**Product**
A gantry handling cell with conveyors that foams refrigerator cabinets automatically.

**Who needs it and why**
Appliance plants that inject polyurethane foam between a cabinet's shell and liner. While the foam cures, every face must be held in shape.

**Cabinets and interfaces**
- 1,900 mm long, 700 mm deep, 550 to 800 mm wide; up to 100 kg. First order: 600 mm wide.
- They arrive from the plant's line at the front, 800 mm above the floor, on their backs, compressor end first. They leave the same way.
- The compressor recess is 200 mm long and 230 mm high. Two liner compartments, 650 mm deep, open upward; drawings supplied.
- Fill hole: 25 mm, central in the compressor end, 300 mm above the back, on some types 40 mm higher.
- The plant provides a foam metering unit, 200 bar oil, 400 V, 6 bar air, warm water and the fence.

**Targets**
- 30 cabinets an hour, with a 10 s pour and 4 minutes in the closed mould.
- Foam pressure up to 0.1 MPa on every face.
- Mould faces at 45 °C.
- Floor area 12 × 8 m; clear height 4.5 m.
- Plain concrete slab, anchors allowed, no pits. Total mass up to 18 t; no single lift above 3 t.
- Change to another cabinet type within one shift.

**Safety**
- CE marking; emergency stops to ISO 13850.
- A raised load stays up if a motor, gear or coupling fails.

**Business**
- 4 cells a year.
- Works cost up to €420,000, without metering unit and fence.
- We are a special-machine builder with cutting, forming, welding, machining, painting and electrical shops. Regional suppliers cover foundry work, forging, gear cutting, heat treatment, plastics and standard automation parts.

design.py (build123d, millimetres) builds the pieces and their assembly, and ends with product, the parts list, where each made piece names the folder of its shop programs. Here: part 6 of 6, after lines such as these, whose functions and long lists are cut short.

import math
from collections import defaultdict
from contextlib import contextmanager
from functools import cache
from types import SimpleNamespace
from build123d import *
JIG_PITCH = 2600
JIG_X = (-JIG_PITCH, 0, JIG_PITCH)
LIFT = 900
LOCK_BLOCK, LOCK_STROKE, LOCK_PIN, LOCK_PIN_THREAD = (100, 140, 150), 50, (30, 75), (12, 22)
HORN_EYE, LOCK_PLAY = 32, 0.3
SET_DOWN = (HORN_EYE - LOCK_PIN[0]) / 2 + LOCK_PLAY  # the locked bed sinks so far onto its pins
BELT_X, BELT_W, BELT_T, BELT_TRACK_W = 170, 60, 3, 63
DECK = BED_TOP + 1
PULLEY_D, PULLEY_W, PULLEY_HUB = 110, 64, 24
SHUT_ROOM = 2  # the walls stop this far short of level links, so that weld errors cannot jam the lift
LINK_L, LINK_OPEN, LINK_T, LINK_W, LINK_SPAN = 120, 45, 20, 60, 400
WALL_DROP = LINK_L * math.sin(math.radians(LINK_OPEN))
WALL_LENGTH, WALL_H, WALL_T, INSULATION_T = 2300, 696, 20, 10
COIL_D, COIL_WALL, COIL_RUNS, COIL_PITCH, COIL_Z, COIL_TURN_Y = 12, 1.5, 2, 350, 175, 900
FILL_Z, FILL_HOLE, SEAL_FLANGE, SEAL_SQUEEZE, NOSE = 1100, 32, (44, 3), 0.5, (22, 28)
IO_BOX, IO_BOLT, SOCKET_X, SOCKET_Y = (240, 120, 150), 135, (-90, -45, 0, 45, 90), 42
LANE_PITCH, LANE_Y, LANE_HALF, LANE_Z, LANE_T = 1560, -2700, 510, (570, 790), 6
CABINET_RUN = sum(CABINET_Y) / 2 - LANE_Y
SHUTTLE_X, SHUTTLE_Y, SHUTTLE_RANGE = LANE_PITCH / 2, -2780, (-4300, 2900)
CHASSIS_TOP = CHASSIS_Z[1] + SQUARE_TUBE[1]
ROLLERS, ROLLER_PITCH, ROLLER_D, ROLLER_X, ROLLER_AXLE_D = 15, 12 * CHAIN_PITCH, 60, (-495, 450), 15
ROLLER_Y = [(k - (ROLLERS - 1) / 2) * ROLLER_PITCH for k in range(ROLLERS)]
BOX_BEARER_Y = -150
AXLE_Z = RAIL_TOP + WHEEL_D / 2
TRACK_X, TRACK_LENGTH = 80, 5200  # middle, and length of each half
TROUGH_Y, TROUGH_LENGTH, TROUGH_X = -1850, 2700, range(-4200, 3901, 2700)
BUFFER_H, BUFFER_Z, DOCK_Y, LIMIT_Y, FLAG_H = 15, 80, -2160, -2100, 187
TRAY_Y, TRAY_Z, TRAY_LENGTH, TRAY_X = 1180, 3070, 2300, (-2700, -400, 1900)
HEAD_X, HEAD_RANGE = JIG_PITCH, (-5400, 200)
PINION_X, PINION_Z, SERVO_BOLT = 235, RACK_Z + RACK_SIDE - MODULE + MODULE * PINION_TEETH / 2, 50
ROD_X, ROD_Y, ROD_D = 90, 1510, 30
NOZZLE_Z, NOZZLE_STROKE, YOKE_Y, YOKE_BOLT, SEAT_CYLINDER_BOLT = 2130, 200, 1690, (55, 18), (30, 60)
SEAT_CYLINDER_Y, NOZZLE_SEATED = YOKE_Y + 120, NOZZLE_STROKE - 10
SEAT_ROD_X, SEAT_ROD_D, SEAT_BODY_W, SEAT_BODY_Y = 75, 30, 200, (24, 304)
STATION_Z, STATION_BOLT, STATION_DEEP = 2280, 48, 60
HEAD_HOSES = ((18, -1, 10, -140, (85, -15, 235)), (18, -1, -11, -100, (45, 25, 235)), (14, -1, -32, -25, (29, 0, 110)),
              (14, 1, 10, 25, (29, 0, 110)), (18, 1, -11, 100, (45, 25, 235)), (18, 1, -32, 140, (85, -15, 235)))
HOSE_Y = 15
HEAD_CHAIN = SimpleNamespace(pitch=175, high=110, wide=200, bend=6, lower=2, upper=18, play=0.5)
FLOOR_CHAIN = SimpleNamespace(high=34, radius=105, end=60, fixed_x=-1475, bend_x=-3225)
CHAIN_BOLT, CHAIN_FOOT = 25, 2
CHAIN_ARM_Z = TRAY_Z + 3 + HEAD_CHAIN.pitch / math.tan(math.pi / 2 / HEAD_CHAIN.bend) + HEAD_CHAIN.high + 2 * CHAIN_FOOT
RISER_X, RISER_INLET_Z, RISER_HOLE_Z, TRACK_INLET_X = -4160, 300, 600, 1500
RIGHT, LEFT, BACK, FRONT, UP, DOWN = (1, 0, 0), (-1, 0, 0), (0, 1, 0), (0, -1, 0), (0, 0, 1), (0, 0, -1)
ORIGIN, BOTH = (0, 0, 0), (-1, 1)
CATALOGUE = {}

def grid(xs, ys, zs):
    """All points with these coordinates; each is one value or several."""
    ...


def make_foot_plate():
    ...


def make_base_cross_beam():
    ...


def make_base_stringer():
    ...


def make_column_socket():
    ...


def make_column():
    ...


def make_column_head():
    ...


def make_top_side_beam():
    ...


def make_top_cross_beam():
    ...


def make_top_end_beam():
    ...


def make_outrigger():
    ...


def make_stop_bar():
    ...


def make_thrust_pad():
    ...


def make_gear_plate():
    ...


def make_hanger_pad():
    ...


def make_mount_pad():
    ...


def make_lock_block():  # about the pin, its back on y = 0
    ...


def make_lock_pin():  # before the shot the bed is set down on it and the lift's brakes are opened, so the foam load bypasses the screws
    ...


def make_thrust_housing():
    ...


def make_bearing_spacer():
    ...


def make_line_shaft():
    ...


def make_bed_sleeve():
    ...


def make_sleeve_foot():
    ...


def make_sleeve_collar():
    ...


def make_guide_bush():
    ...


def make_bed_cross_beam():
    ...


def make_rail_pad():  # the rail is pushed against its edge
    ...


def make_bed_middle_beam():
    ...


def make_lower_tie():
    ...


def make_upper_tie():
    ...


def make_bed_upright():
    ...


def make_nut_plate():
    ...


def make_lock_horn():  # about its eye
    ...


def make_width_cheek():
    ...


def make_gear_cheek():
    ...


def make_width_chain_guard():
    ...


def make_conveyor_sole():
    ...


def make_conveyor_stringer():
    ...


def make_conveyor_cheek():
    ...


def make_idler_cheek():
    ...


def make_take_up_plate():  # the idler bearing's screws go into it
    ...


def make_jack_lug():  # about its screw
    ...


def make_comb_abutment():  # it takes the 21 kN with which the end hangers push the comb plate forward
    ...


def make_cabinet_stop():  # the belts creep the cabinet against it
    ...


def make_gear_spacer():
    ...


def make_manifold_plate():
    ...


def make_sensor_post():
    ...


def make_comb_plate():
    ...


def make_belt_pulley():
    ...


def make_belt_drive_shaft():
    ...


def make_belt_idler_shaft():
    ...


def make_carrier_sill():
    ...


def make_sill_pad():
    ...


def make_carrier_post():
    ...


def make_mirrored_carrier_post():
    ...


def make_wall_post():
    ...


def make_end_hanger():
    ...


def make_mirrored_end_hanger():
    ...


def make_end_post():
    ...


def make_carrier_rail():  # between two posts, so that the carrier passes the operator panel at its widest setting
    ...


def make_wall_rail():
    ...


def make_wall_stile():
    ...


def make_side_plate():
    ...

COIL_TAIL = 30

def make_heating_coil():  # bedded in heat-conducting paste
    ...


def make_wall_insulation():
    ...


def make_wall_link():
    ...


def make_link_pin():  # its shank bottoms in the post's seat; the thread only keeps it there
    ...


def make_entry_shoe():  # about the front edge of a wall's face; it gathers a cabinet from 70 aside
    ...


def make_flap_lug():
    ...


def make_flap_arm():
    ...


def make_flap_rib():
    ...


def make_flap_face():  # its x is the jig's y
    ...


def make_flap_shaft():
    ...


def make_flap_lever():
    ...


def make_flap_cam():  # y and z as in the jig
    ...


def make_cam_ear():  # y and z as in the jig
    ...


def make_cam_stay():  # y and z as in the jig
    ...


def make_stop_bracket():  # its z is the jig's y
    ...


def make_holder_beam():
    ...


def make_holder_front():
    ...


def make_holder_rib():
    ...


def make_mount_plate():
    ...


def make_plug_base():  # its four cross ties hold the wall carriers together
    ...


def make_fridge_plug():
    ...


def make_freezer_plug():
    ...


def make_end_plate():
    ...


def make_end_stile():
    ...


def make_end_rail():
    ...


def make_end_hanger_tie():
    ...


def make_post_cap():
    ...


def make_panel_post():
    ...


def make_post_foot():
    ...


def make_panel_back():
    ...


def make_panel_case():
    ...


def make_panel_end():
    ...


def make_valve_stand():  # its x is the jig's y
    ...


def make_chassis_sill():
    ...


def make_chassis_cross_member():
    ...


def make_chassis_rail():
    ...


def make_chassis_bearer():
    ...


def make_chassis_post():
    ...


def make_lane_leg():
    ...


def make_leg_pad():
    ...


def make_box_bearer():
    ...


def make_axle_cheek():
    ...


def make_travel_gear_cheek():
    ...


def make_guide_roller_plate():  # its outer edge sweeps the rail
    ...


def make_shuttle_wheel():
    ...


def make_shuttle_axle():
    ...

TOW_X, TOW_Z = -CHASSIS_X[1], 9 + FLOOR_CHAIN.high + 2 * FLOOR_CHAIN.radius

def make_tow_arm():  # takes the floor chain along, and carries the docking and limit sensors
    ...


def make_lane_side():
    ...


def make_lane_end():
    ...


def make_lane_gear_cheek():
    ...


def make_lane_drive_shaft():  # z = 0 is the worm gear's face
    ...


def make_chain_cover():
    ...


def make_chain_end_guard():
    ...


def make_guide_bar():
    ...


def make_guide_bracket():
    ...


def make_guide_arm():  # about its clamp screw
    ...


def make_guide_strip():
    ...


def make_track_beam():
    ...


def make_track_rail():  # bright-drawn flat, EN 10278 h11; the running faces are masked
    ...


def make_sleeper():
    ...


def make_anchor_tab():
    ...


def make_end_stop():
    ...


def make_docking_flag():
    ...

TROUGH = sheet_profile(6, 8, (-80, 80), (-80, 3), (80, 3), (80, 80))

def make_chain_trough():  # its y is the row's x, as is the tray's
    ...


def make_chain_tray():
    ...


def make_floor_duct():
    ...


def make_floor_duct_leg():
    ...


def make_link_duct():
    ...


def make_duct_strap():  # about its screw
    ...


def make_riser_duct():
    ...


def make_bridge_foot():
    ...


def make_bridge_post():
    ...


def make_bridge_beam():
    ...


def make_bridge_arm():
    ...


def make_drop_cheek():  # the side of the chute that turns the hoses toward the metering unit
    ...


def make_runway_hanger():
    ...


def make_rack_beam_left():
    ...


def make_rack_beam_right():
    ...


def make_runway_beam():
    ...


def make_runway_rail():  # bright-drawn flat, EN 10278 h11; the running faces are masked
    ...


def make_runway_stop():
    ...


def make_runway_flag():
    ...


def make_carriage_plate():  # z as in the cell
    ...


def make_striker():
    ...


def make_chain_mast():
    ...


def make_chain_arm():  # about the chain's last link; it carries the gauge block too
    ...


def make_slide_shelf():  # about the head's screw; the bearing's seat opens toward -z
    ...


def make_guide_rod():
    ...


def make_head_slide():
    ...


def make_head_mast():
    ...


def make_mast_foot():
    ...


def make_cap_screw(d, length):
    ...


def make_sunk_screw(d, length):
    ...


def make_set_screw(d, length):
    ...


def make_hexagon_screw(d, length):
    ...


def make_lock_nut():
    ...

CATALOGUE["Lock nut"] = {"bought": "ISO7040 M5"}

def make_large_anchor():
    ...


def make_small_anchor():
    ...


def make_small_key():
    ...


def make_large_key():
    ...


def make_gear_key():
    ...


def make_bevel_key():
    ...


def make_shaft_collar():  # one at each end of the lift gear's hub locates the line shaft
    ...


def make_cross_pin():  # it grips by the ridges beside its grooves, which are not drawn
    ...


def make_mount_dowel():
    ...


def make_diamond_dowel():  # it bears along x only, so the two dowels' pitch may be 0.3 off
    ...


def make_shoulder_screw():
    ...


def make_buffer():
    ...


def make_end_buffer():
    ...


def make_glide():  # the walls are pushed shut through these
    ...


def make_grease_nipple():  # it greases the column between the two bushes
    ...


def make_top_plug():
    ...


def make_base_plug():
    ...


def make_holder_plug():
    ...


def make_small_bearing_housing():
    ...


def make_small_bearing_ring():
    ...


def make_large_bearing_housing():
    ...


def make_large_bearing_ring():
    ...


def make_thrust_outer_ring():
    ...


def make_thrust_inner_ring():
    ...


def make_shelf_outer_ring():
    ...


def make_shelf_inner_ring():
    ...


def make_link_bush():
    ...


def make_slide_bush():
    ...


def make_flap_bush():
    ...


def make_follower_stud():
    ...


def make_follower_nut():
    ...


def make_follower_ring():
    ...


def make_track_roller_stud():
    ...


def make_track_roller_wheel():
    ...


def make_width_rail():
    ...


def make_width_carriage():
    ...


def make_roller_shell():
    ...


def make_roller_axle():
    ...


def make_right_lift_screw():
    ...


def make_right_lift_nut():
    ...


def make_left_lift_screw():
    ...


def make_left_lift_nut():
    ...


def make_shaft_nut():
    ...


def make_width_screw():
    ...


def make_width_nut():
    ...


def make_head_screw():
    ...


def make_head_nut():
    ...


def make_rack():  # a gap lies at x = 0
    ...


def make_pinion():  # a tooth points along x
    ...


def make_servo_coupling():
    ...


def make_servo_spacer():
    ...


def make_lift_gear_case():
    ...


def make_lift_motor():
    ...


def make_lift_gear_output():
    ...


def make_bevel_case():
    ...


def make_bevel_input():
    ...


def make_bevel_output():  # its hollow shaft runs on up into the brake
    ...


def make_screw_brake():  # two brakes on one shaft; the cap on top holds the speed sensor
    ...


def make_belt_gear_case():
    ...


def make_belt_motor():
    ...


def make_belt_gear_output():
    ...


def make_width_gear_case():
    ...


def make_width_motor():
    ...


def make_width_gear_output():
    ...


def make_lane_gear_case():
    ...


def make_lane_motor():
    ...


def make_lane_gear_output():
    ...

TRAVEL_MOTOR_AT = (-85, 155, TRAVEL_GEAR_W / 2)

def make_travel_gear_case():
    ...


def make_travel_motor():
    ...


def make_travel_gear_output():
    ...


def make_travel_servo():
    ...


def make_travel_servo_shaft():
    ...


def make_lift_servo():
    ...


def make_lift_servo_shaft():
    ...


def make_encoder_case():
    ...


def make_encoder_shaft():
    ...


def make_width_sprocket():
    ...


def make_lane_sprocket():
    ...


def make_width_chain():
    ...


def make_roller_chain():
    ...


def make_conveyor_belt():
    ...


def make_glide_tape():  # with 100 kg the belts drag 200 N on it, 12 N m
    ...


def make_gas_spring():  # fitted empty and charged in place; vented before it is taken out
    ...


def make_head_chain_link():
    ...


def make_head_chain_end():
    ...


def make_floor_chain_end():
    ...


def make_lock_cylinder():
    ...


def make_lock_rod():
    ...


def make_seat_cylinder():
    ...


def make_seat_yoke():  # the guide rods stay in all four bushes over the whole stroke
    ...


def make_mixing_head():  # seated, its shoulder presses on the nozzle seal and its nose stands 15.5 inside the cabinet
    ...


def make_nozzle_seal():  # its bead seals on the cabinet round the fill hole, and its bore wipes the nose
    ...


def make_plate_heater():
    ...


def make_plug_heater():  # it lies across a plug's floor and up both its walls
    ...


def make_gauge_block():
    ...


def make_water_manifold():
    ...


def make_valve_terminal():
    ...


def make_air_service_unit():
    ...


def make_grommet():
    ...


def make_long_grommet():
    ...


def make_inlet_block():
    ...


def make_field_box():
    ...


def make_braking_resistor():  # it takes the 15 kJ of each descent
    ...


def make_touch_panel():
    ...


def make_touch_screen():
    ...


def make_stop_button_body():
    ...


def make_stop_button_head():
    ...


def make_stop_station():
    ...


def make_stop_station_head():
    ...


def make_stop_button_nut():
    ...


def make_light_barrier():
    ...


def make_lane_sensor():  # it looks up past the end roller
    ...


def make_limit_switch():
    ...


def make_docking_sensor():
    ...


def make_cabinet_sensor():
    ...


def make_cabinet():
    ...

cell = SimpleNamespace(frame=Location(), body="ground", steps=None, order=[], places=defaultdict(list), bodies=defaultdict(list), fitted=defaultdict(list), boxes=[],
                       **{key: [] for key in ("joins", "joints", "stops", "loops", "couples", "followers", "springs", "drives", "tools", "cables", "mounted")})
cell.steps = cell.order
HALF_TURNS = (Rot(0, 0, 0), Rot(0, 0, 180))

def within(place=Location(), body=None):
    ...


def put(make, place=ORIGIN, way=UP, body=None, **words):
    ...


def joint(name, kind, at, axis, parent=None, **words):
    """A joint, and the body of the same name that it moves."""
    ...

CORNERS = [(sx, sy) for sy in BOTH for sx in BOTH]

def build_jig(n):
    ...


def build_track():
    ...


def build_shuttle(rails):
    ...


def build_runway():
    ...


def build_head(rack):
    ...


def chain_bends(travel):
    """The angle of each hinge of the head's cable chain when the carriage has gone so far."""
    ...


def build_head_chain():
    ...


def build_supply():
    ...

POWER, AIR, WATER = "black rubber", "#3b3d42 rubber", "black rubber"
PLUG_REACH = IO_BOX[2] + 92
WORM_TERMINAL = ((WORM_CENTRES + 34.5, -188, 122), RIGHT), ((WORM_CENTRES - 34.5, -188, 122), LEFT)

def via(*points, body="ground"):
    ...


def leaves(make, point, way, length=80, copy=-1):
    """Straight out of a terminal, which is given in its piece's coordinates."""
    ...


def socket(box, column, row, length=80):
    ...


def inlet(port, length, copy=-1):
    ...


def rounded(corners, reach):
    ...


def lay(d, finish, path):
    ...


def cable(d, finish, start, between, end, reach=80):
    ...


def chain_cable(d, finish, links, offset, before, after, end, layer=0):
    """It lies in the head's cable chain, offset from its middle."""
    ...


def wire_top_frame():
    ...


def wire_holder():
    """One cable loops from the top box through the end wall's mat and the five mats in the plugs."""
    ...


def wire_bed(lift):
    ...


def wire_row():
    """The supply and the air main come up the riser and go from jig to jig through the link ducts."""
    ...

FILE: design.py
def wire_shuttle():
    box, x, high = 2 * len(JIG_X), SHUTTLE_X, CHASSIS_TOP + PLUG_REACH
    entry = TRACK_X - TRACK_LENGTH / 2 + TRACK_INLET_X
    chain, middle = FLOOR_CHAIN, (FLOOR_CHAIN.high + 3) / 2

    def strand(y):
        z = TROUGH.thickness + middle + chain.radius
        stops = [("ground", chain.fixed_x - chain.end / 2, -1, LEFT), ("ground", chain.bend_x, -1, LEFT), ("ground", chain.bend_x - chain.radius, 0, UP),
                 ("ground", chain.bend_x, 1, RIGHT), ("shuttle", x + TOW_X - chain.end / 2, 1, RIGHT)]
        return [(body, Vector(at, y, z + level * chain.radius), way) for body, at, level, way in stops]

    for y in (TROUGH_Y - chain.high, TROUGH_Y, TROUGH_Y + chain.high):  # the closed floor chain is drawn as three strands, without its links
        lay(chain.high, "black plastic", strand(y))
    feed = inlet(1, 100, len(JIG_X)) + via((entry, -2020, 115), (entry, TROUGH_Y, 115)) + leaves(make_floor_chain_end, (chain.end / 2, 0, middle), RIGHT, 150, 0)[::-1]
    aboard = (leaves(make_floor_chain_end, (chain.end / 2, 0, middle), RIGHT, 145)
              + via(*grid(-300, (-2100, -2440), 295), *grid(x, (-2440, -2740), 295), (x, -2740, high), body="shuttle") + socket(box, 2, 1)[::-1])
    lay(16, POWER, rounded(feed, 80) + strand(TROUGH_Y) + rounded(aboard, 80))
    cable(12, POWER, socket(box, 4, 1), via(*grid(x + 210, SHUTTLE_Y - 97, (high, AXLE_Z + TRAVEL_MOTOR_AT[1])), body="shuttle"), leaves(make_travel_motor, (-281, 155, 162), LEFT))
    for k, (column, y) in enumerate(((1, DOCK_Y), (3, LIMIT_Y))):
        at, turn, z = x + SOCKET_X[column], -380 + 15 * k, 330 + 10 * k
        cable(5, POWER, socket(box, column, 1), via(*grid(at, -2740, (high, z)), *grid((at, turn), -2400, z), (turn, y, z), body="shuttle"),
              leaves(make_docking_sensor, (0, 0, 20), UP, 60, k))
    for k, s in enumerate(BOTH):
        y, motor_y = SHUTTLE_Y + BOX_BEARER_Y, LANE_Y - s * (ROLLER_Y[-1] - 188)
        cable(12, POWER, socket(box, 4 * k, -s), via((x + s * 180, y - s * 130, high), *grid(x + s * 180, (y - s * 250, motor_y), 500), body="shuttle"),
              leaves(make_lane_motor, *WORM_TERMINAL[1], 134, k))
        for end in range(len(HALF_TURNS)):
            way = via(*grid(x + s * (215 + 10 * end), y, (high - 25 + 10 * end, 540 + 10 * end)), (k * LANE_PITCH, y, 540 + 10 * end), body="shuttle")
            cable(5, POWER, socket(box, 2 + s * (2 - end), 0, 55 + 10 * end), way, leaves(make_lane_sensor, (0, -28, 12), FRONT, 50, 2 * k + end), reach=40)


def wire_head(links):
    mover, level, tray = "head travel", CHAIN_ARM_Z - CHAIN_FOOT - HEAD_CHAIN.high / 2, TRAY_Z + 60
    with within(Pos(HEAD_X, 0, 0)):
        chain_cable(16, POWER, links, 50, socket(2 * len(JIG_X) - 1, 4, 1, 68) + via(*grid(760, (-450, TRAY_Y + 50), tray)),
                    via((-50, TRAY_Y + 50, level), (-50, 1360, 3640), (-180, ROD_Y, 3600), body=mover), leaves(make_lift_servo, (-68, 0, -165), LEFT, 112))
        chain_cable(12, AIR, links, -50, leaves(make_air_service_unit, (80, 0, 33), RIGHT, 640) + via(*grid(720, (-350, TRAY_Y - 50), tray)),
                    via(*grid(-40, TRAY_Y - 50, (level, 3520)), (-205, 1380, 3260), (-205, 1600, 3260), body=mover), leaves(make_valve_terminal, (57, 30, 75), UP))
        for k, (d, side, layer, at, (port_x, port_y, port_z)) in enumerate(HEAD_HOSES):
            start, y, out = leaves(make_bridge_arm, (25 * k - 100, 0, 0), DOWN, 125), side * HOSE_Y, 150 + port_x
            x = start[0][0].X - HEAD_X
            chain_cable(d, POWER, links, y, start + via((x, 300, tray - 35), (x, TRAY_Y + y, tray - layer)), [],
                        leaves(make_gauge_block, (at, y, 0), DOWN, CHAIN_ARM_Z + 10 - level - layer), layer)
            cable(d, POWER, leaves(make_gauge_block, (at, 30, 17), BACK, 900), via((side * out, 2110, NOZZLE_Z + port_y), body="nozzle"),
                  leaves(make_mixing_head, (side * port_x, port_y, port_z), (side, 0, 0), 150), reach=300)
        cable(12, POWER, leaves(make_lift_servo, (-68, 0, -120), LEFT, 90), via(*grid((-158, PINION_X), 1705, 3335), body=mover), leaves(make_travel_servo, (-80, 0, -260), LEFT))
        cable(7, POWER, leaves(make_travel_servo, (-80, 0, -305), LEFT, 690), via((-225, 1750, 3246), (-225, 1470, 3050), body=mover), leaves(make_valve_terminal, (80, 10, 25), RIGHT, 120))
        cable(12, AIR, leaves(make_valve_terminal, (-57, 0, 75), UP, 430), via(*grid((-235, -145), 1950, 1780), body="head lift"), leaves(make_seat_cylinder, (-SEAT_BODY_W / 2, 260, 0), LEFT, 45))
        cable(5, POWER, leaves(make_valve_terminal, (57, -30, 75), UP, 50), [], leaves(make_docking_sensor, (0, 0, 20), UP, 105))
        cable(6, POWER, leaves(make_valve_terminal, (19, 30, 75), UP, 330), via(*grid((-205, -130), 1850, 1850), (-130, 1850, STATION_Z), body="head lift"),
              leaves(make_stop_station, (0, -36, 30), FRONT, 94))
        cable(7, POWER, leaves(make_valve_terminal, (-19, -30, 75), UP, 400), via((-265, 1920, 1800), (-110, 1780, 1800), (-110, 1780, NOZZLE_Z), body="nozzle"),
              leaves(make_mixing_head, (-29, 0, 50), LEFT, 81))


# The cell and its work

def coil_mouth(place, end):
    return [round(v, 2) for v in (place * Pos(0, 5 - WALL_LENGTH / 2 - COIL_TAIL, COIL_Z + end * (COIL_RUNS - 1) * COIL_PITCH)).position]


def build_cell():
    for n, x in enumerate(JIG_X, 1):
        with within(Pos(x, 0, 0)):
            build_jig(n)
            wire_top_frame()
            wire_holder()
            wire_bed(f"lift {n}")
    build_shuttle(build_track())
    build_head(build_runway())
    links = build_head_chain()
    build_supply()
    wire_row()
    wire_shuttle()
    wire_head(links)
    put(make_cabinet, (0, 0, DECK), FRONT, joint("cabinet", "slide", (0, 0, DECK), FRONT, "lift 2", range=[0, CABINET_RUN], loose=True), travel=CABINET_RUN)


def head_run(to, seconds, others):
    """The head travels and its cable chain rolls, link by link, while other joints go to their values."""
    step, drawn, steps = math.copysign(HEAD_CHAIN.pitch, to), chain_bends(0), []
    stops = [k * step for k in range(math.ceil(to / step))] + [to]
    for before, travel in zip(stops, stops[1:]):
        hinges = enumerate(zip(chain_bends(travel), chain_bends(before), drawn), 1)
        move = {"head travel": travel, **{name: round(value * travel / to, 2) for name, value in others.items()},
                **{f"chain link {k}": round(now - rest, 3) for k, (now, was, rest) in hinges if now != was}}
        steps.append({"move": move, "seconds": round(seconds * (travel - before) / to, 3), "steady": True})
    return steps


def bed_at(n, height):
    """The bed's height, and the angle to which the glides have pressed its walls' links there; they lead by 0.4 mm."""
    angle = LINK_OPEN - math.degrees(math.asin(min(WALL_DROP, LIFT + SHUT_ROOM - height - 0.4) / LINK_L))
    return {f"lift {n}": round(height, 2), **{f"{wall} wall {n} lower links": round(angle, 2) for wall in ("left", "right", "end")}}


def shutting(n, steps=4):
    """From where the glides touch until the walls are shut, in even steps of the links' angle."""
    gaps = [max(SHUT_ROOM, LINK_L * math.sin(math.radians(LINK_OPEN * k / steps))) for k in reversed(range(steps))]
    return [{"move": bed_at(n, LIFT + SHUT_ROOM - gap), "seconds": 0.1, "steady": True} for gap in gaps]


def work_cycle():
    """Jig 2 shuts on its cabinet, the head comes and fills it, jig 3 runs its walls out and back, and the cabinet leaves on the shuttle's second lane."""
    def locks(value):
        return {f"lock 2 {k + 1}": value for k in range(len(CORNERS))}

    near, hung = round(LIFT - WALL_DROP), LIFT - SET_DOWN + LOCK_PLAY / 2  # the pins stay in the middle of their bores
    return [
        *head_run(-JIG_PITCH, 1.5, {"lift 2": near, "width 3": 100}),
        *shutting(2),
        {"move": {**locks(LOCK_STROKE), "head lift": round(FILL_Z + hung - NOZZLE_Z, 2)}, "seconds": 0.3},
        {"move": bed_at(2, hung), "seconds": 0.1},
        {"move": {"nozzle": NOZZLE_SEATED, "width 3": 0}, "seconds": 0.4},
        {"move": {"nozzle": 0}, "seconds": 0.3},
        {"move": bed_at(2, LIFT), "seconds": 0.1},
        {"move": {**locks(0), "head lift": 0}, "seconds": 0.3},
        *shutting(2)[-2::-1],
        {"move": bed_at(2, near), "seconds": 0.1, "steady": True},
        {"move": {"shuttle": -LANE_PITCH, "lift 2": 0, "lift 1": near, "lift 3": LIFT / 2}, "seconds": 1.5},
        {"move": {"cabinet": CABINET_RUN, "belts 2": round(math.degrees(CABINET_RUN / (PULLEY_D / 2 + BELT_T))), "lane 2": -round(math.degrees(2 * CABINET_RUN / ROLLER_D))}, "seconds": 1.5},
    ]


if __name__ == "__main__":
    build_cell()
    places = cell.places
    assembly = Compound(children=[
        *[place * make_foot_plate() for place in places["Foot plate"]],  # Foot plate
        *[place * make_base_cross_beam() for place in places["Base cross beam"]],  # Base cross beam
        *[place * make_base_stringer() for place in places["Base stringer"]],  # Base stringer
        *[place * make_column_socket() for place in places["Column socket"]],  # Column socket
        *[place * make_column() for place in places["Column"]],  # Column
        *[place * make_column_head() for place in places["Column head"]],  # Column head
        *[place * make_top_side_beam() for place in places["Top side beam"]],  # Top side beam
        *[place * make_top_cross_beam() for place in places["Top cross beam"]],  # Top cross beam
        *[place * make_top_end_beam() for place in places["Top end beam"]],  # Top end beam
        *[place * make_outrigger() for place in places["Outrigger"]],  # Outrigger
        *[place * make_stop_bar() for place in places["Stop bar"]],  # Stop bar
        *[place * make_thrust_pad() for place in places["Thrust pad"]],  # Thrust pad
        *[place * make_gear_plate() for place in places["Gear plate"]],  # Gear plate
        *[place * make_hanger_pad() for place in places["Hanger pad"]],  # Hanger pad
        *[place * make_mount_pad() for place in places["Mount pad"]],  # Mount pad
        *[place * make_lock_block() for place in places["Lock block"]],  # Lock block
        *[place * make_lock_pin() for place in places["Lock pin"]],  # Lock pin
        *[place * make_thrust_housing() for place in places["Thrust housing"]],  # Thrust housing
        *[place * make_bearing_spacer() for place in places["Bearing spacer"]],  # Bearing spacer
        *[place * make_line_shaft() for place in places["Line shaft"]],  # Line shaft
        *[place * make_bed_sleeve() for place in places["Bed sleeve"]],  # Bed sleeve
        *[place * make_sleeve_foot() for place in places["Sleeve foot"]],  # Sleeve foot
        *[place * make_sleeve_collar() for place in places["Sleeve collar"]],  # Sleeve collar
        *[place * make_guide_bush() for place in places["Guide bush"]],  # Guide bush
        *[place * make_bed_cross_beam() for place in places["Bed cross beam"]],  # Bed cross beam
        *[place * make_rail_pad() for place in places["Rail pad"]],  # Rail pad
        *[place * make_bed_middle_beam() for place in places["Bed middle beam"]],  # Bed middle beam
        *[place * make_lower_tie() for place in places["Lower tie"]],  # Lower tie

        *[place * make_upper_tie() for place in places["Upper tie"]],  # Upper tie
        *[place * make_bed_upright() for place in places["Bed upright"]],  # Bed upright
        *[place * make_nut_plate() for place in places["Nut plate"]],  # Nut plate
        *[place * make_lock_horn() for place in places["Lock horn"]],  # Lock horn
        *[place * make_width_cheek() for place in places["Width cheek"]],  # Width cheek
        *[place * make_gear_cheek() for place in places["Gear cheek"]],  # Gear cheek
        *[place * make_width_chain_guard() for place in places["Width chain guard"]],  # Width chain guard
        *[place * make_conveyor_sole() for place in places["Conveyor sole"]],  # Conveyor sole
        *[place * make_conveyor_stringer() for place in places["Conveyor stringer"]],  # Conveyor stringer
        *[place * make_conveyor_cheek() for place in places["Conveyor cheek"]],  # Conveyor cheek
        *[place * make_idler_cheek() for place in places["Idler cheek"]],  # Idler cheek
        *[place * make_take_up_plate() for place in places["Take up plate"]],  # Take up plate
        *[place * make_jack_lug() for place in places["Jack lug"]],  # Jack lug
        *[place * make_comb_abutment() for place in places["Comb abutment"]],  # Comb abutment
        *[place * make_cabinet_stop() for place in places["Cabinet stop"]],  # Cabinet stop
        *[place * make_gear_spacer() for place in places["Gear spacer"]],  # Gear spacer
        *[place * make_manifold_plate() for place in places["Manifold plate"]],  # Manifold plate
        *[place * make_sensor_post() for place in places["Sensor post"]],  # Sensor post
        *[place * make_comb_plate() for place in places["Comb plate"]],  # Comb plate
        *[place * make_belt_pulley() for place in places["Belt pulley"]],  # Belt pulley
        *[place * make_belt_drive_shaft() for place in places["Belt drive shaft"]],  # Belt drive shaft
        *[place * make_belt_idler_shaft() for place in places["Belt idler shaft"]],  # Belt idler shaft
        *[place * make_carrier_sill() for place in places["Carrier sill"]],  # Carrier sill
        *[place * make_sill_pad() for place in places["Sill pad"]],  # Sill pad
        *[place * make_carrier_post() for place in places["Carrier post"]],  # Carrier post
        *[place * make_mirrored_carrier_post() for place in places["Mirrored carrier post"]],  # Mirrored carrier post
        *[place * make_wall_post() for place in places["Wall post"]],  # Wall post
        *[place * make_end_hanger() for place in places["End hanger"]],  # End hanger
        *[place * make_mirrored_end_hanger() for place in places["Mirrored end hanger"]],  # Mirrored end hanger
        *[place * make_end_post() for place in places["End post"]],  # End post
        *[place * make_carrier_rail() for place in places["Carrier rail"]],  # Carrier rail
        *[place * make_wall_rail() for place in places["Wall rail"]],  # Wall rail
        *[place * make_wall_stile() for place in places["Wall stile"]],  # Wall stile
        *[place * make_side_plate() for place in places["Side plate"]],  # Side plate
        *[place * make_heating_coil() for place in places["Heating coil"]],  # Heating coil
        *[place * make_wall_insulation() for place in places["Wall insulation"]],  # Wall insulation
        *[place * make_wall_link() for place in places["Wall link"]],  # Wall link
        *[place * make_link_pin() for place in places["Link pin"]],  # Link pin
        *[place * make_entry_shoe() for place in places["Entry shoe"]],  # Entry shoe
        *[place * make_flap_lug() for place in places["Flap lug"]],  # Flap lug
        *[place * make_flap_arm() for place in places["Flap arm"]],  # Flap arm
        *[place * make_flap_rib() for place in places["Flap rib"]],  # Flap rib
        *[place * make_flap_face() for place in places["Flap face"]],  # Flap face
        *[place * make_flap_shaft() for place in places["Flap shaft"]],  # Flap shaft
        *[place * make_flap_lever() for place in places["Flap lever"]],  # Flap lever
        *[place * make_flap_cam() for place in places["Flap cam"]],  # Flap cam
        *[place * make_cam_ear() for place in places["Cam ear"]],  # Cam ear
        *[place * make_cam_stay() for place in places["Cam stay"]],  # Cam stay
        *[place * make_stop_bracket() for place in places["Stop bracket"]],  # Stop bracket
        *[place * make_holder_beam() for place in places["Holder beam"]],  # Holder beam
        *[place * make_holder_front() for place in places["Holder front"]],  # Holder front
        *[place * make_holder_rib() for place in places["Holder rib"]],  # Holder rib
        *[place * make_mount_plate() for place in places["Mount plate"]],  # Mount plate
        *[place * make_plug_base() for place in places["Plug base"]],  # Plug base
        *[place * make_fridge_plug() for place in places["Fridge plug"]],  # Fridge plug
        *[place * make_freezer_plug() for place in places["Freezer plug"]],  # Freezer plug
        *[place * make_end_plate() for place in places["End plate"]],  # End plate
        *[place * make_end_stile() for place in places["End stile"]],  # End stile
        *[place * make_end_rail() for place in places["End rail"]],  # End rail
        *[place * make_end_hanger_tie() for place in places["End hanger tie"]],  # End hanger tie
        *[place * make_post_cap() for place in places["Post cap"]],  # Post cap
        *[place * make_panel_post() for place in places["Panel post"]],  # Panel post
        *[place * make_post_foot() for place in places["Post foot"]],  # Post foot
        *[place * make_panel_back() for place in places["Panel back"]],  # Panel back
        *[place * make_panel_case() for place in places["Panel case"]],  # Panel case
        *[place * make_panel_end() for place in places["Panel end"]],  # Panel end
        *[place * make_valve_stand() for place in places["Valve stand"]],  # Valve stand
        *[place * make_chassis_sill() for place in places["Chassis sill"]],  # Chassis sill
        *[place * make_chassis_cross_member() for place in places["Chassis cross member"]],  # Chassis cross member
        *[place * make_chassis_rail() for place in places["Chassis rail"]],  # Chassis rail
        *[place * make_chassis_bearer() for place in places["Chassis bearer"]],  # Chassis bearer
        *[place * make_chassis_post() for place in places["Chassis post"]],  # Chassis post
        *[place * make_lane_leg() for place in places["Lane leg"]],  # Lane leg
        *[place * make_leg_pad() for place in places["Leg pad"]],  # Leg pad
        *[place * make_box_bearer() for place in places["Box bearer"]],  # Box bearer
        *[place * make_axle_cheek() for place in places["Axle cheek"]],  # Axle cheek
        *[place * make_travel_gear_cheek() for place in places["Travel gear cheek"]],  # Travel gear cheek
        *[place * make_guide_roller_plate() for place in places["Guide roller plate"]],  # Guide roller plate
        *[place * make_shuttle_wheel() for place in places["Shuttle wheel"]],  # Shuttle wheel
        *[place * make_shuttle_axle() for place in places["Shuttle axle"]],  # Shuttle axle
        *[place * make_tow_arm() for place in places["Tow arm"]],  # Tow arm
        *[place * make_lane_side() for place in places["Lane side"]],  # Lane side
        *[place * make_lane_end() for place in places["Lane end"]],  # Lane end
        *[place * make_lane_gear_cheek() for place in places["Lane gear cheek"]],  # Lane gear cheek
        *[place * make_lane_drive_shaft() for place in places["Lane drive shaft"]],  # Lane drive shaft
        *[place * make_chain_cover() for place in places["Chain cover"]],  # Chain cover
        *[place * make_chain_end_guard() for place in places["Chain end guard"]],  # Chain end guard
        *[place * make_guide_bar() for place in places["Guide bar"]],  # Guide bar
        *[place * make_guide_bracket() for place in places["Guide bracket"]],  # Guide bracket
        *[place * make_guide_arm() for place in places["Guide arm"]],  # Guide arm
        *[place * make_guide_strip() for place in places["Guide strip"]],  # Guide strip
        *[place * make_track_beam() for place in places["Track beam"]],  # Track beam
        *[place * make_track_rail() for place in places["Track rail"]],  # Track rail
        *[place * make_sleeper() for place in places["Sleeper"]],  # Sleeper
        *[place * make_anchor_tab() for place in places["Anchor tab"]],  # Anchor tab
        *[place * make_end_stop() for place in places["End stop"]],  # End stop
        *[place * make_docking_flag() for place in places["Docking flag"]],  # Docking flag
        *[place * make_chain_trough() for place in places["Chain trough"]],  # Chain trough
        *[place * make_chain_tray() for place in places["Chain tray"]],  # Chain tray
        *[place * make_floor_duct() for place in places["Floor duct"]],  # Floor duct
        *[place * make_floor_duct_leg() for place in places["Floor duct leg"]],  # Floor duct leg
        *[place * make_link_duct() for place in places["Link duct"]],  # Link duct
        *[place * make_duct_strap() for place in places["Duct strap"]],  # Duct strap
        *[place * make_riser_duct() for place in places["Riser duct"]],  # Riser duct
        *[place * make_bridge_foot() for place in places["Bridge foot"]],  # Bridge foot
        *[place * make_bridge_post() for place in places["Bridge post"]],  # Bridge post
        *[place * make_bridge_beam() for place in places["Bridge beam"]],  # Bridge beam
        *[place * make_bridge_arm() for place in places["Bridge arm"]],  # Bridge arm
        *[place * make_drop_cheek() for place in places["Drop cheek"]],  # Drop cheek
        *[place * make_runway_hanger() for place in places["Runway hanger"]],  # Runway hanger
        *[place * make_rack_beam_left() for place in places["Rack beam left"]],  # Rack beam left
        *[place * make_rack_beam_right() for place in places["Rack beam right"]],  # Rack beam right
        *[place * make_runway_beam() for place in places["Runway beam"]],  # Runway beam
        *[place * make_runway_rail() for place in places["Runway rail"]],  # Runway rail
        *[place * make_runway_stop() for place in places["Runway stop"]],  # Runway stop
        *[place * make_runway_flag() for place in places["Runway flag"]],  # Runway flag
        *[place * make_carriage_plate() for place in places["Carriage plate"]],  # Carriage plate
        *[place * make_striker() for place in places["Striker"]],  # Striker
        *[place * make_chain_mast() for place in places["Chain mast"]],  # Chain mast
        *[place * make_chain_arm() for place in places["Chain arm"]],  # Chain arm
        *[place * make_slide_shelf() for place in places["Slide shelf"]],  # Slide shelf
        *[place * make_guide_rod() for place in places["Guide rod"]],  # Guide rod
        *[place * make_head_slide() for place in places["Head slide"]],  # Head slide
        *[place * make_head_mast() for place in places["Head mast"]],  # Head mast
        *[place * make_mast_foot() for place in places["Mast foot"]],  # Mast foot
        *[place * make_lock_nut() for place in places["Lock nut"]],  # Lock nut
        *[place * make_large_anchor() for place in places["Large anchor"]],  # Large anchor
        *[place * make_small_anchor() for place in places["Small anchor"]],  # Small anchor
        *[place * make_small_key() for place in places["Small key"]],  # Small key
        *[place * make_large_key() for place in places["Large key"]],  # Large key
        *[place * make_gear_key() for place in places["Gear key"]],  # Gear key
        *[place * make_bevel_key() for place in places["Bevel key"]],  # Bevel key
        *[place * make_shaft_collar() for place in places["Shaft collar"]],  # Shaft collar
        *[place * make_cross_pin() for place in places["Cross pin"]],  # Cross pin
        *[place * make_mount_dowel() for place in places["Mount dowel"]],  # Mount dowel
        *[place * make_diamond_dowel() for place in places["Diamond dowel"]],  # Diamond dowel
        *[place * make_shoulder_screw() for place in places["Shoulder screw"]],  # Shoulder screw
        *[place * make_buffer() for place in places["Buffer"]],  # Buffer
        *[place * make_end_buffer() for place in places["End buffer"]],  # End buffer
        *[place * make_glide() for place in places["Glide"]],  # Glide
        *[place * make_grease_nipple() for place in places["Grease nipple"]],  # Grease nipple
        *[place * make_top_plug() for place in places["Top plug"]],  # Top plug
        *[place * make_base_plug() for place in places["Base plug"]],  # Base plug
        *[place * make_holder_plug() for place in places["Holder plug"]],  # Holder plug
        *[place * make_small_bearing_housing() for place in places["Small bearing housing"]],  # Small bearing housing
        *[place * make_small_bearing_ring() for place in places["Small bearing ring"]],  # Small bearing ring
        *[place * make_large_bearing_housing() for place in places["Large bearing housing"]],  # Large bearing housing
        *[place * make_large_bearing_ring() for place in places["Large bearing ring"]],  # Large bearing ring
        *[place * make_thrust_outer_ring() for place in places["Thrust outer ring"]],  # Thrust outer ring
        *[place * make_thrust_inner_ring() for place in places["Thrust inner ring"]],  # Thrust inner ring
        *[place * make_shelf_outer_ring() for place in places["Shelf outer ring"]],  # Shelf outer ring
        *[place * make_shelf_inner_ring() for place in places["Shelf inner ring"]],  # Shelf inner ring
        *[place * make_link_bush() for place in places["Link bush"]],  # Link bush
        *[place * make_slide_bush() for place in places["Slide bush"]],  # Slide bush
        *[place * make_flap_bush() for place in places["Flap bush"]],  # Flap bush
        *[place * make_follower_stud() for place in places["Follower stud"]],  # Follower stud
        *[place * make_follower_nut() for place in places["Follower nut"]],  # Follower nut
        *[place * make_follower_ring() for place in places["Follower ring"]],  # Follower ring
        *[place * make_track_roller_stud() for place in places["Track roller stud"]],  # Track roller stud
        *[place * make_track_roller_wheel() for place in places["Track roller wheel"]],  # Track roller wheel
        *[place * make_width_rail() for place in places["Width rail"]],  # Width rail
        *[place * make_width_carriage() for place in places["Width carriage"]],  # Width carriage
        *[place * make_roller_shell() for place in places["Roller shell"]],  # Roller shell
        *[place * make_roller_axle() for place in places["Roller axle"]],  # Roller axle
        *[place * make_right_lift_screw() for place in places["Right lift screw"]],  # Right lift screw
        *[place * make_right_lift_nut() for place in places["Right lift nut"]],  # Right lift nut
        *[place * make_left_lift_screw() for place in places["Left lift screw"]],  # Left lift screw
        *[place * make_left_lift_nut() for place in places["Left lift nut"]],  # Left lift nut
        *[place * make_shaft_nut() for place in places["Shaft nut"]],  # Shaft nut
        *[place * make_width_screw() for place in places["Width screw"]],  # Width screw
        *[place * make_width_nut() for place in places["Width nut"]],  # Width nut
        *[place * make_head_screw() for place in places["Head screw"]],  # Head screw
        *[place * make_head_nut() for place in places["Head nut"]],  # Head nut
        *[place * make_rack() for place in places["Rack"]],  # Rack
        *[place * make_pinion() for place in places["Pinion"]],  # Pinion
        *[place * make_servo_coupling() for place in places["Servo coupling"]],  # Servo coupling
        *[place * make_servo_spacer() for place in places["Servo spacer"]],  # Servo spacer
        *[place * make_lift_gear_case() for place in places["Lift gear case"]],  # Lift gear case
        *[place * make_lift_motor() for place in places["Lift motor"]],  # Lift motor
        *[place * make_lift_gear_output() for place in places["Lift gear output"]],  # Lift gear output
        *[place * make_bevel_case() for place in places["Bevel case"]],  # Bevel case
        *[place * make_bevel_input() for place in places["Bevel input"]],  # Bevel input
        *[place * make_bevel_output() for place in places["Bevel output"]],  # Bevel output
        *[place * make_screw_brake() for place in places["Screw brake"]],  # Screw brake
        *[place * make_belt_gear_case() for place in places["Belt gear case"]],  # Belt gear case
        *[place * make_belt_motor() for place in places["Belt motor"]],  # Belt motor
        *[place * make_belt_gear_output() for place in places["Belt gear output"]],  # Belt gear output
        *[place * make_width_gear_case() for place in places["Width gear case"]],  # Width gear case
        *[place * make_width_motor() for place in places["Width motor"]],  # Width motor
        *[place * make_width_gear_output() for place in places["Width gear output"]],  # Width gear output
        *[place * make_lane_gear_case() for place in places["Lane gear case"]],  # Lane gear case
        *[place * make_lane_motor() for place in places["Lane motor"]],  # Lane motor
        *[place * make_lane_gear_output() for place in places["Lane gear output"]],  # Lane gear output
        *[place * make_travel_gear_case() for place in places["Travel gear case"]],  # Travel gear case
        *[place * make_travel_motor() for place in places["Travel motor"]],  # Travel motor
        *[place * make_travel_gear_output() for place in places["Travel gear output"]],  # Travel gear output
        *[place * make_travel_servo() for place in places["Travel servo"]],  # Travel servo
        *[place * make_travel_servo_shaft() for place in places["Travel servo shaft"]],  # Travel servo shaft
        *[place * make_lift_servo() for place in places["Lift servo"]],  # Lift servo
        *[place * make_lift_servo_shaft() for place in places["Lift servo shaft"]],  # Lift servo shaft
        *[place * make_encoder_case() for place in places["Encoder case"]],  # Encoder case
        *[place * make_encoder_shaft() for place in places["Encoder shaft"]],  # Encoder shaft
        *[place * make_width_sprocket() for place in places["Width sprocket"]],  # Width sprocket
        *[place * make_lane_sprocket() for place in places["Lane sprocket"]],  # Lane sprocket
        *[place * make_width_chain() for place in places["Width chain"]],  # Width chain
        *[place * make_roller_chain() for place in places["Roller chain"]],  # Roller chain
        *[place * make_conveyor_belt() for place in places["Conveyor belt"]],  # Conveyor belt
        *[place * make_glide_tape() for place in places["Glide tape"]],  # Glide tape
        *[place * make_gas_spring() for place in places["Gas spring"]],  # Gas spring
        *[place * make_head_chain_link() for place in places["Head chain link"]],  # Head chain link
        *[place * make_head_chain_end() for place in places["Head chain end"]],  # Head chain end
        *[place * make_floor_chain_end() for place in places["Floor chain end"]],  # Floor chain end
        *[place * make_lock_cylinder() for place in places["Lock cylinder"]],  # Lock cylinder
        *[place * make_lock_rod() for place in places["Lock rod"]],  # Lock rod
        *[place * make_seat_cylinder() for place in places["Seat cylinder"]],  # Seat cylinder
        *[place * make_seat_yoke() for place in places["Seat yoke"]],  # Seat yoke
        *[place * make_mixing_head() for place in places["Mixing head"]],  # Mixing head
        *[place * make_nozzle_seal() for place in places["Nozzle seal"]],  # Nozzle seal
        *[place * make_plate_heater() for place in places["Plate heater"]],  # Plate heater
        *[place * make_plug_heater() for place in places["Plug heater"]],  # Plug heater
        *[place * make_gauge_block() for place in places["Gauge block"]],  # Gauge block
        *[place * make_water_manifold() for place in places["Water manifold"]],  # Water manifold
        *[place * make_valve_terminal() for place in places["Valve terminal"]],  # Valve terminal
        *[place * make_air_service_unit() for place in places["Air service unit"]],  # Air service unit
        *[place * make_grommet() for place in places["Grommet"]],  # Grommet
        *[place * make_long_grommet() for place in places["Long grommet"]],  # Long grommet
        *[place * make_inlet_block() for place in places["Inlet block"]],  # Inlet block
        *[place * make_field_box() for place in places["Field box"]],  # Field box
        *[place * make_braking_resistor() for place in places["Braking resistor"]],  # Braking resistor
        *[place * make_touch_panel() for place in places["Touch panel"]],  # Touch panel
        *[place * make_touch_screen() for place in places["Touch screen"]],  # Touch screen
        *[place * make_stop_button_body() for place in places["Stop button body"]],  # Stop button body
        *[place * make_stop_button_head() for place in places["Stop button head"]],  # Stop button head
        *[place * make_stop_station() for place in places["Stop station"]],  # Stop station
        *[place * make_stop_station_head() for place in places["Stop station head"]],  # Stop station head
        *[place * make_stop_button_nut() for place in places["Stop button nut"]],  # Stop button nut
        *[place * make_light_barrier() for place in places["Light barrier"]],  # Light barrier
        *[place * make_lane_sensor() for place in places["Lane sensor"]],  # Lane sensor
        *[place * make_limit_switch() for place in places["Limit switch"]],  # Limit switch
        *[place * make_docking_sensor() for place in places["Docking sensor"]],  # Docking sensor
        *[place * make_cabinet_sensor() for place in places["Cabinet sensor"]],  # Cabinet sensor
        *[place * make_cabinet() for place in places["Cabinet"]],  # Cabinet
        *[place * make_cap_screw(4, 8) for place in places["Cap screw M4x8"]],  # Cap screw M4x8
        *[place * make_cap_screw(4, 10) for place in places["Cap screw M4x10"]],  # Cap screw M4x10
        *[place * make_cap_screw(4, 30) for place in places["Cap screw M4x30"]],  # Cap screw M4x30
        *[place * make_cap_screw(5, 16) for place in places["Cap screw M5x16"]],  # Cap screw M5x16
        *[place * make_cap_screw(5, 20) for place in places["Cap screw M5x20"]],  # Cap screw M5x20
        *[place * make_cap_screw(5, 40) for place in places["Cap screw M5x40"]],  # Cap screw M5x40
        *[place * make_cap_screw(5, 45) for place in places["Cap screw M5x45"]],  # Cap screw M5x45
        *[place * make_cap_screw(6, 8) for place in places["Cap screw M6x8"]],  # Cap screw M6x8
        *[place * make_cap_screw(6, 10) for place in places["Cap screw M6x10"]],  # Cap screw M6x10
        *[place * make_cap_screw(6, 16) for place in places["Cap screw M6x16"]],  # Cap screw M6x16
        *[place * make_cap_screw(6, 25) for place in places["Cap screw M6x25"]],  # Cap screw M6x25
        *[place * make_cap_screw(6, 90) for place in places["Cap screw M6x90"]],  # Cap screw M6x90
        *[place * make_cap_screw(6, 110) for place in places["Cap screw M6x110"]],  # Cap screw M6x110
        *[place * make_cap_screw(8, 16) for place in places["Cap screw M8x16"]],  # Cap screw M8x16
        *[place * make_cap_screw(8, 20) for place in places["Cap screw M8x20"]],  # Cap screw M8x20
        *[place * make_cap_screw(8, 25) for place in places["Cap screw M8x25"]],  # Cap screw M8x25
        *[place * make_cap_screw(8, 30) for place in places["Cap screw M8x30"]],  # Cap screw M8x30
        *[place * make_cap_screw(8, 35) for place in places["Cap screw M8x35"]],  # Cap screw M8x35
        *[place * make_cap_screw(8, 45) for place in places["Cap screw M8x45"]],  # Cap screw M8x45
        *[place * make_cap_screw(8, 50) for place in places["Cap screw M8x50"]],  # Cap screw M8x50
        *[place * make_cap_screw(8, 55) for place in places["Cap screw M8x55"]],  # Cap screw M8x55
        *[place * make_cap_screw(8, 100) for place in places["Cap screw M8x100"]],  # Cap screw M8x100
        *[place * make_cap_screw(10, 20) for place in places["Cap screw M10x20"]],  # Cap screw M10x20
        *[place * make_cap_screw(10, 25) for place in places["Cap screw M10x25"]],  # Cap screw M10x25
        *[place * make_cap_screw(10, 30) for place in places["Cap screw M10x30"]],  # Cap screw M10x30
        *[place * make_cap_screw(10, 35) for place in places["Cap screw M10x35"]],  # Cap screw M10x35
        *[place * make_cap_screw(12, 30) for place in places["Cap screw M12x30"]],  # Cap screw M12x30
        *[place * make_cap_screw(12, 35) for place in places["Cap screw M12x35"]],  # Cap screw M12x35
        *[place * make_cap_screw(12, 40) for place in places["Cap screw M12x40"]],  # Cap screw M12x40
        *[place * make_cap_screw(12, 50) for place in places["Cap screw M12x50"]],  # Cap screw M12x50
        *[place * make_cap_screw(12, 120) for place in places["Cap screw M12x120"]],  # Cap screw M12x120
        *[place * make_cap_screw(14, 30) for place in places["Cap screw M14x30"]],  # Cap screw M14x30
        *[place * make_cap_screw(14, 45) for place in places["Cap screw M14x45"]],  # Cap screw M14x45
        *[place * make_cap_screw(16, 25) for place in places["Cap screw M16x25"]],  # Cap screw M16x25
        *[place * make_cap_screw(16, 30) for place in places["Cap screw M16x30"]],  # Cap screw M16x30
        *[place * make_cap_screw(16, 40) for place in places["Cap screw M16x40"]],  # Cap screw M16x40
        *[place * make_cap_screw(16, 45) for place in places["Cap screw M16x45"]],  # Cap screw M16x45
        *[place * make_cap_screw(16, 50) for place in places["Cap screw M16x50"]],  # Cap screw M16x50
        *[place * make_cap_screw(20, 60) for place in places["Cap screw M20x60"]],  # Cap screw M20x60
        *[place * make_cap_screw(20, 70) for place in places["Cap screw M20x70"]],  # Cap screw M20x70
        *[place * make_hexagon_screw(24, 40) for place in places["Hexagon screw M24x40"]],  # Hexagon screw M24x40
        *[place * make_set_screw(6, 6) for place in places["Set screw M6x6"]],  # Set screw M6x6
        *[place * make_set_screw(6, 8) for place in places["Set screw M6x8"]],  # Set screw M6x8
        *[place * make_set_screw(6, 10) for place in places["Set screw M6x10"]],  # Set screw M6x10
        *[place * make_set_screw(6, 16) for place in places["Set screw M6x16"]],  # Set screw M6x16
        *[place * make_set_screw(8, 10) for place in places["Set screw M8x10"]],  # Set screw M8x10
        *[place * make_set_screw(8, 16) for place in places["Set screw M8x16"]],  # Set screw M8x16
        *[place * make_set_screw(16, 25) for place in places["Set screw M16x25"]],  # Set screw M16x25
        *[place * make_sunk_screw(4, 16) for place in places["Sunk screw M4x16"]],  # Sunk screw M4x16
        *[place * make_sunk_screw(6, 30) for place in places["Sunk screw M6x30"]],  # Sunk screw M6x30
        *[place * make_sunk_screw(6, 45) for place in places["Sunk screw M6x45"]],  # Sunk screw M6x45
        *[place * make_sunk_screw(8, 25) for place in places["Sunk screw M8x25"]],  # Sunk screw M8x25
    ])

    product = {
        "name": "Refrigerator cabinet foaming cell",
        "yearly": 4,
        "pieces": {name: CATALOGUE[name] for name in places if places[name]},
        "bodies": {"ground": [], **cell.bodies},
        **{key: getattr(cell, key) for key in ("joins", "joints", "stops", "loops", "couples", "followers", "springs", "drives", "tools", "order", "mounted")},
        # The control cabinet, the water heater and the foam metering unit stand apart; their lines end at the inlet blocks and the bridge arm.
        # Rails: 400 V three-phase with earth, fused 50 A at the riser's inlet and 16 A at each bed's and the track's inlet; 24 V 10 A from the
        # cabinet's supply, with the safety bus, in the same hybrid cables; air at 6 bar; water at 45 C, 70 at most.
        # Each inlet and box bonds its frame to the earth core through its ears, on masked bare steel; each motor and mat has its own earth core.
        # The cell is drawn without the fence, with its stop buttons, gate switches and scanners, that it needs on site; they join the safety bus at the control cabinet.
        # Riser inlet > top box 1 > top box 2 > top box 3: hybrid 4 x 10 mm2 (d 22) on the boxes' 63 A bus; 3 x (11 + 3.5) + 4.4 = 48 A with all at their rating.
        #   Each box feeds its own jig through an isolator and a 25 A fuse, so one jig is switched off while the bus runs on.
        # Top box: inverter and brake output > lift motor, 11 A, 22 A peak (4 x 2.5 + 2 x 0.75, d 14); chopper > braking resistor (d 9); a second, separate
        #   brake output > both screw brakes, with safety inputs < their speed sensors (d 9), either of which drops the jig's brakes above 450 rpm; inputs < lift encoder (d 7) and limit switch (d 6); 24 V and bus > touch panel, 0.5 A (d 8); two safety
        #   inputs each < front and rear stop buttons (d 6); safety output > dump valve (d 5); outputs > valve terminal (conduit, d 26): two valves > twin hoses and reed leads of
        #   two locks each (d 12), two valves > release air through the floor of each plug (d 16); contactor > the holder's six mats, 3.5 A, with their Pt100s (d 9).
        #   That cable's plug is coded for the holder's width; the lift runs only if the width encoder agrees and the cabinet is at its stop, or the bed is empty.
        # Bed inlet > hanging loop (d 14) > bed box: inverters and brake outputs > belt motor with its encoder, and width motor, 1.1 A, 2.2 A peak (d 12);
        #   contactor > the three mats of comb plate and flap, 1.8 A, with their Pt100s (d 9); inputs < width encoder (d 6), light barrier and cabinet sensor (d 5).
        # Track inlet > floor chain (d 16) > shuttle box: inverters and brake outputs > travel motor, 2.6 A, 5.2 A peak, and both lane motors, 1.1 A, each with
        #   its encoder (d 12); inputs < docking sensor, limit sensor, whose left flag is the shuttle's home, and four lane sensors (d 5). A lane stops 165 after
        #   the cabinet has cleared one sensor, or when it reaches the other; the shuttle travels only while all four are clear.
        # Top box 3, fused 16 A > head chain (4 x 4 mm2, d 16) > lift servo > travel servo (d 12) > head valves (d 7). The servos, 2.5 and 1.9 A, have their drives,
        #   brake outputs and encoders built in; head valves > twin hose and reed leads of the nozzle cylinder (d 12), and 24 V to the oil valves on the mixing
        #   head (d 7); inputs < limit sensor (d 5) and the stop button on the mast (d 6).
        # Any stop button takes the torque off every inverter and servo, drops all brakes and the mats' contactors, and cuts the 24 V of all valves: the dump
        #   valves vent the air, and the oil valves spring back and shut the mixing head. Over the safety bus it stops the metering unit's pumps.
        "cables": cell.cables,
        "show": work_cycle(),
        "stands": False,
        "spec": {
            "grams": 15_996_000,
            "volts": 400,
            "hot": {f"{name}-{k + 1}": 70 for name in ("Heating coil", "Plate heater", "Plug heater") for k in range(len(places[name]))},
            "flows": [{"of": "water", "bar": 8, "bore": 8, "in": coil_mouth(place, 0), "out": coil_mouth(place, 1)} for place in places["Heating coil"][:2]],
        },
    }
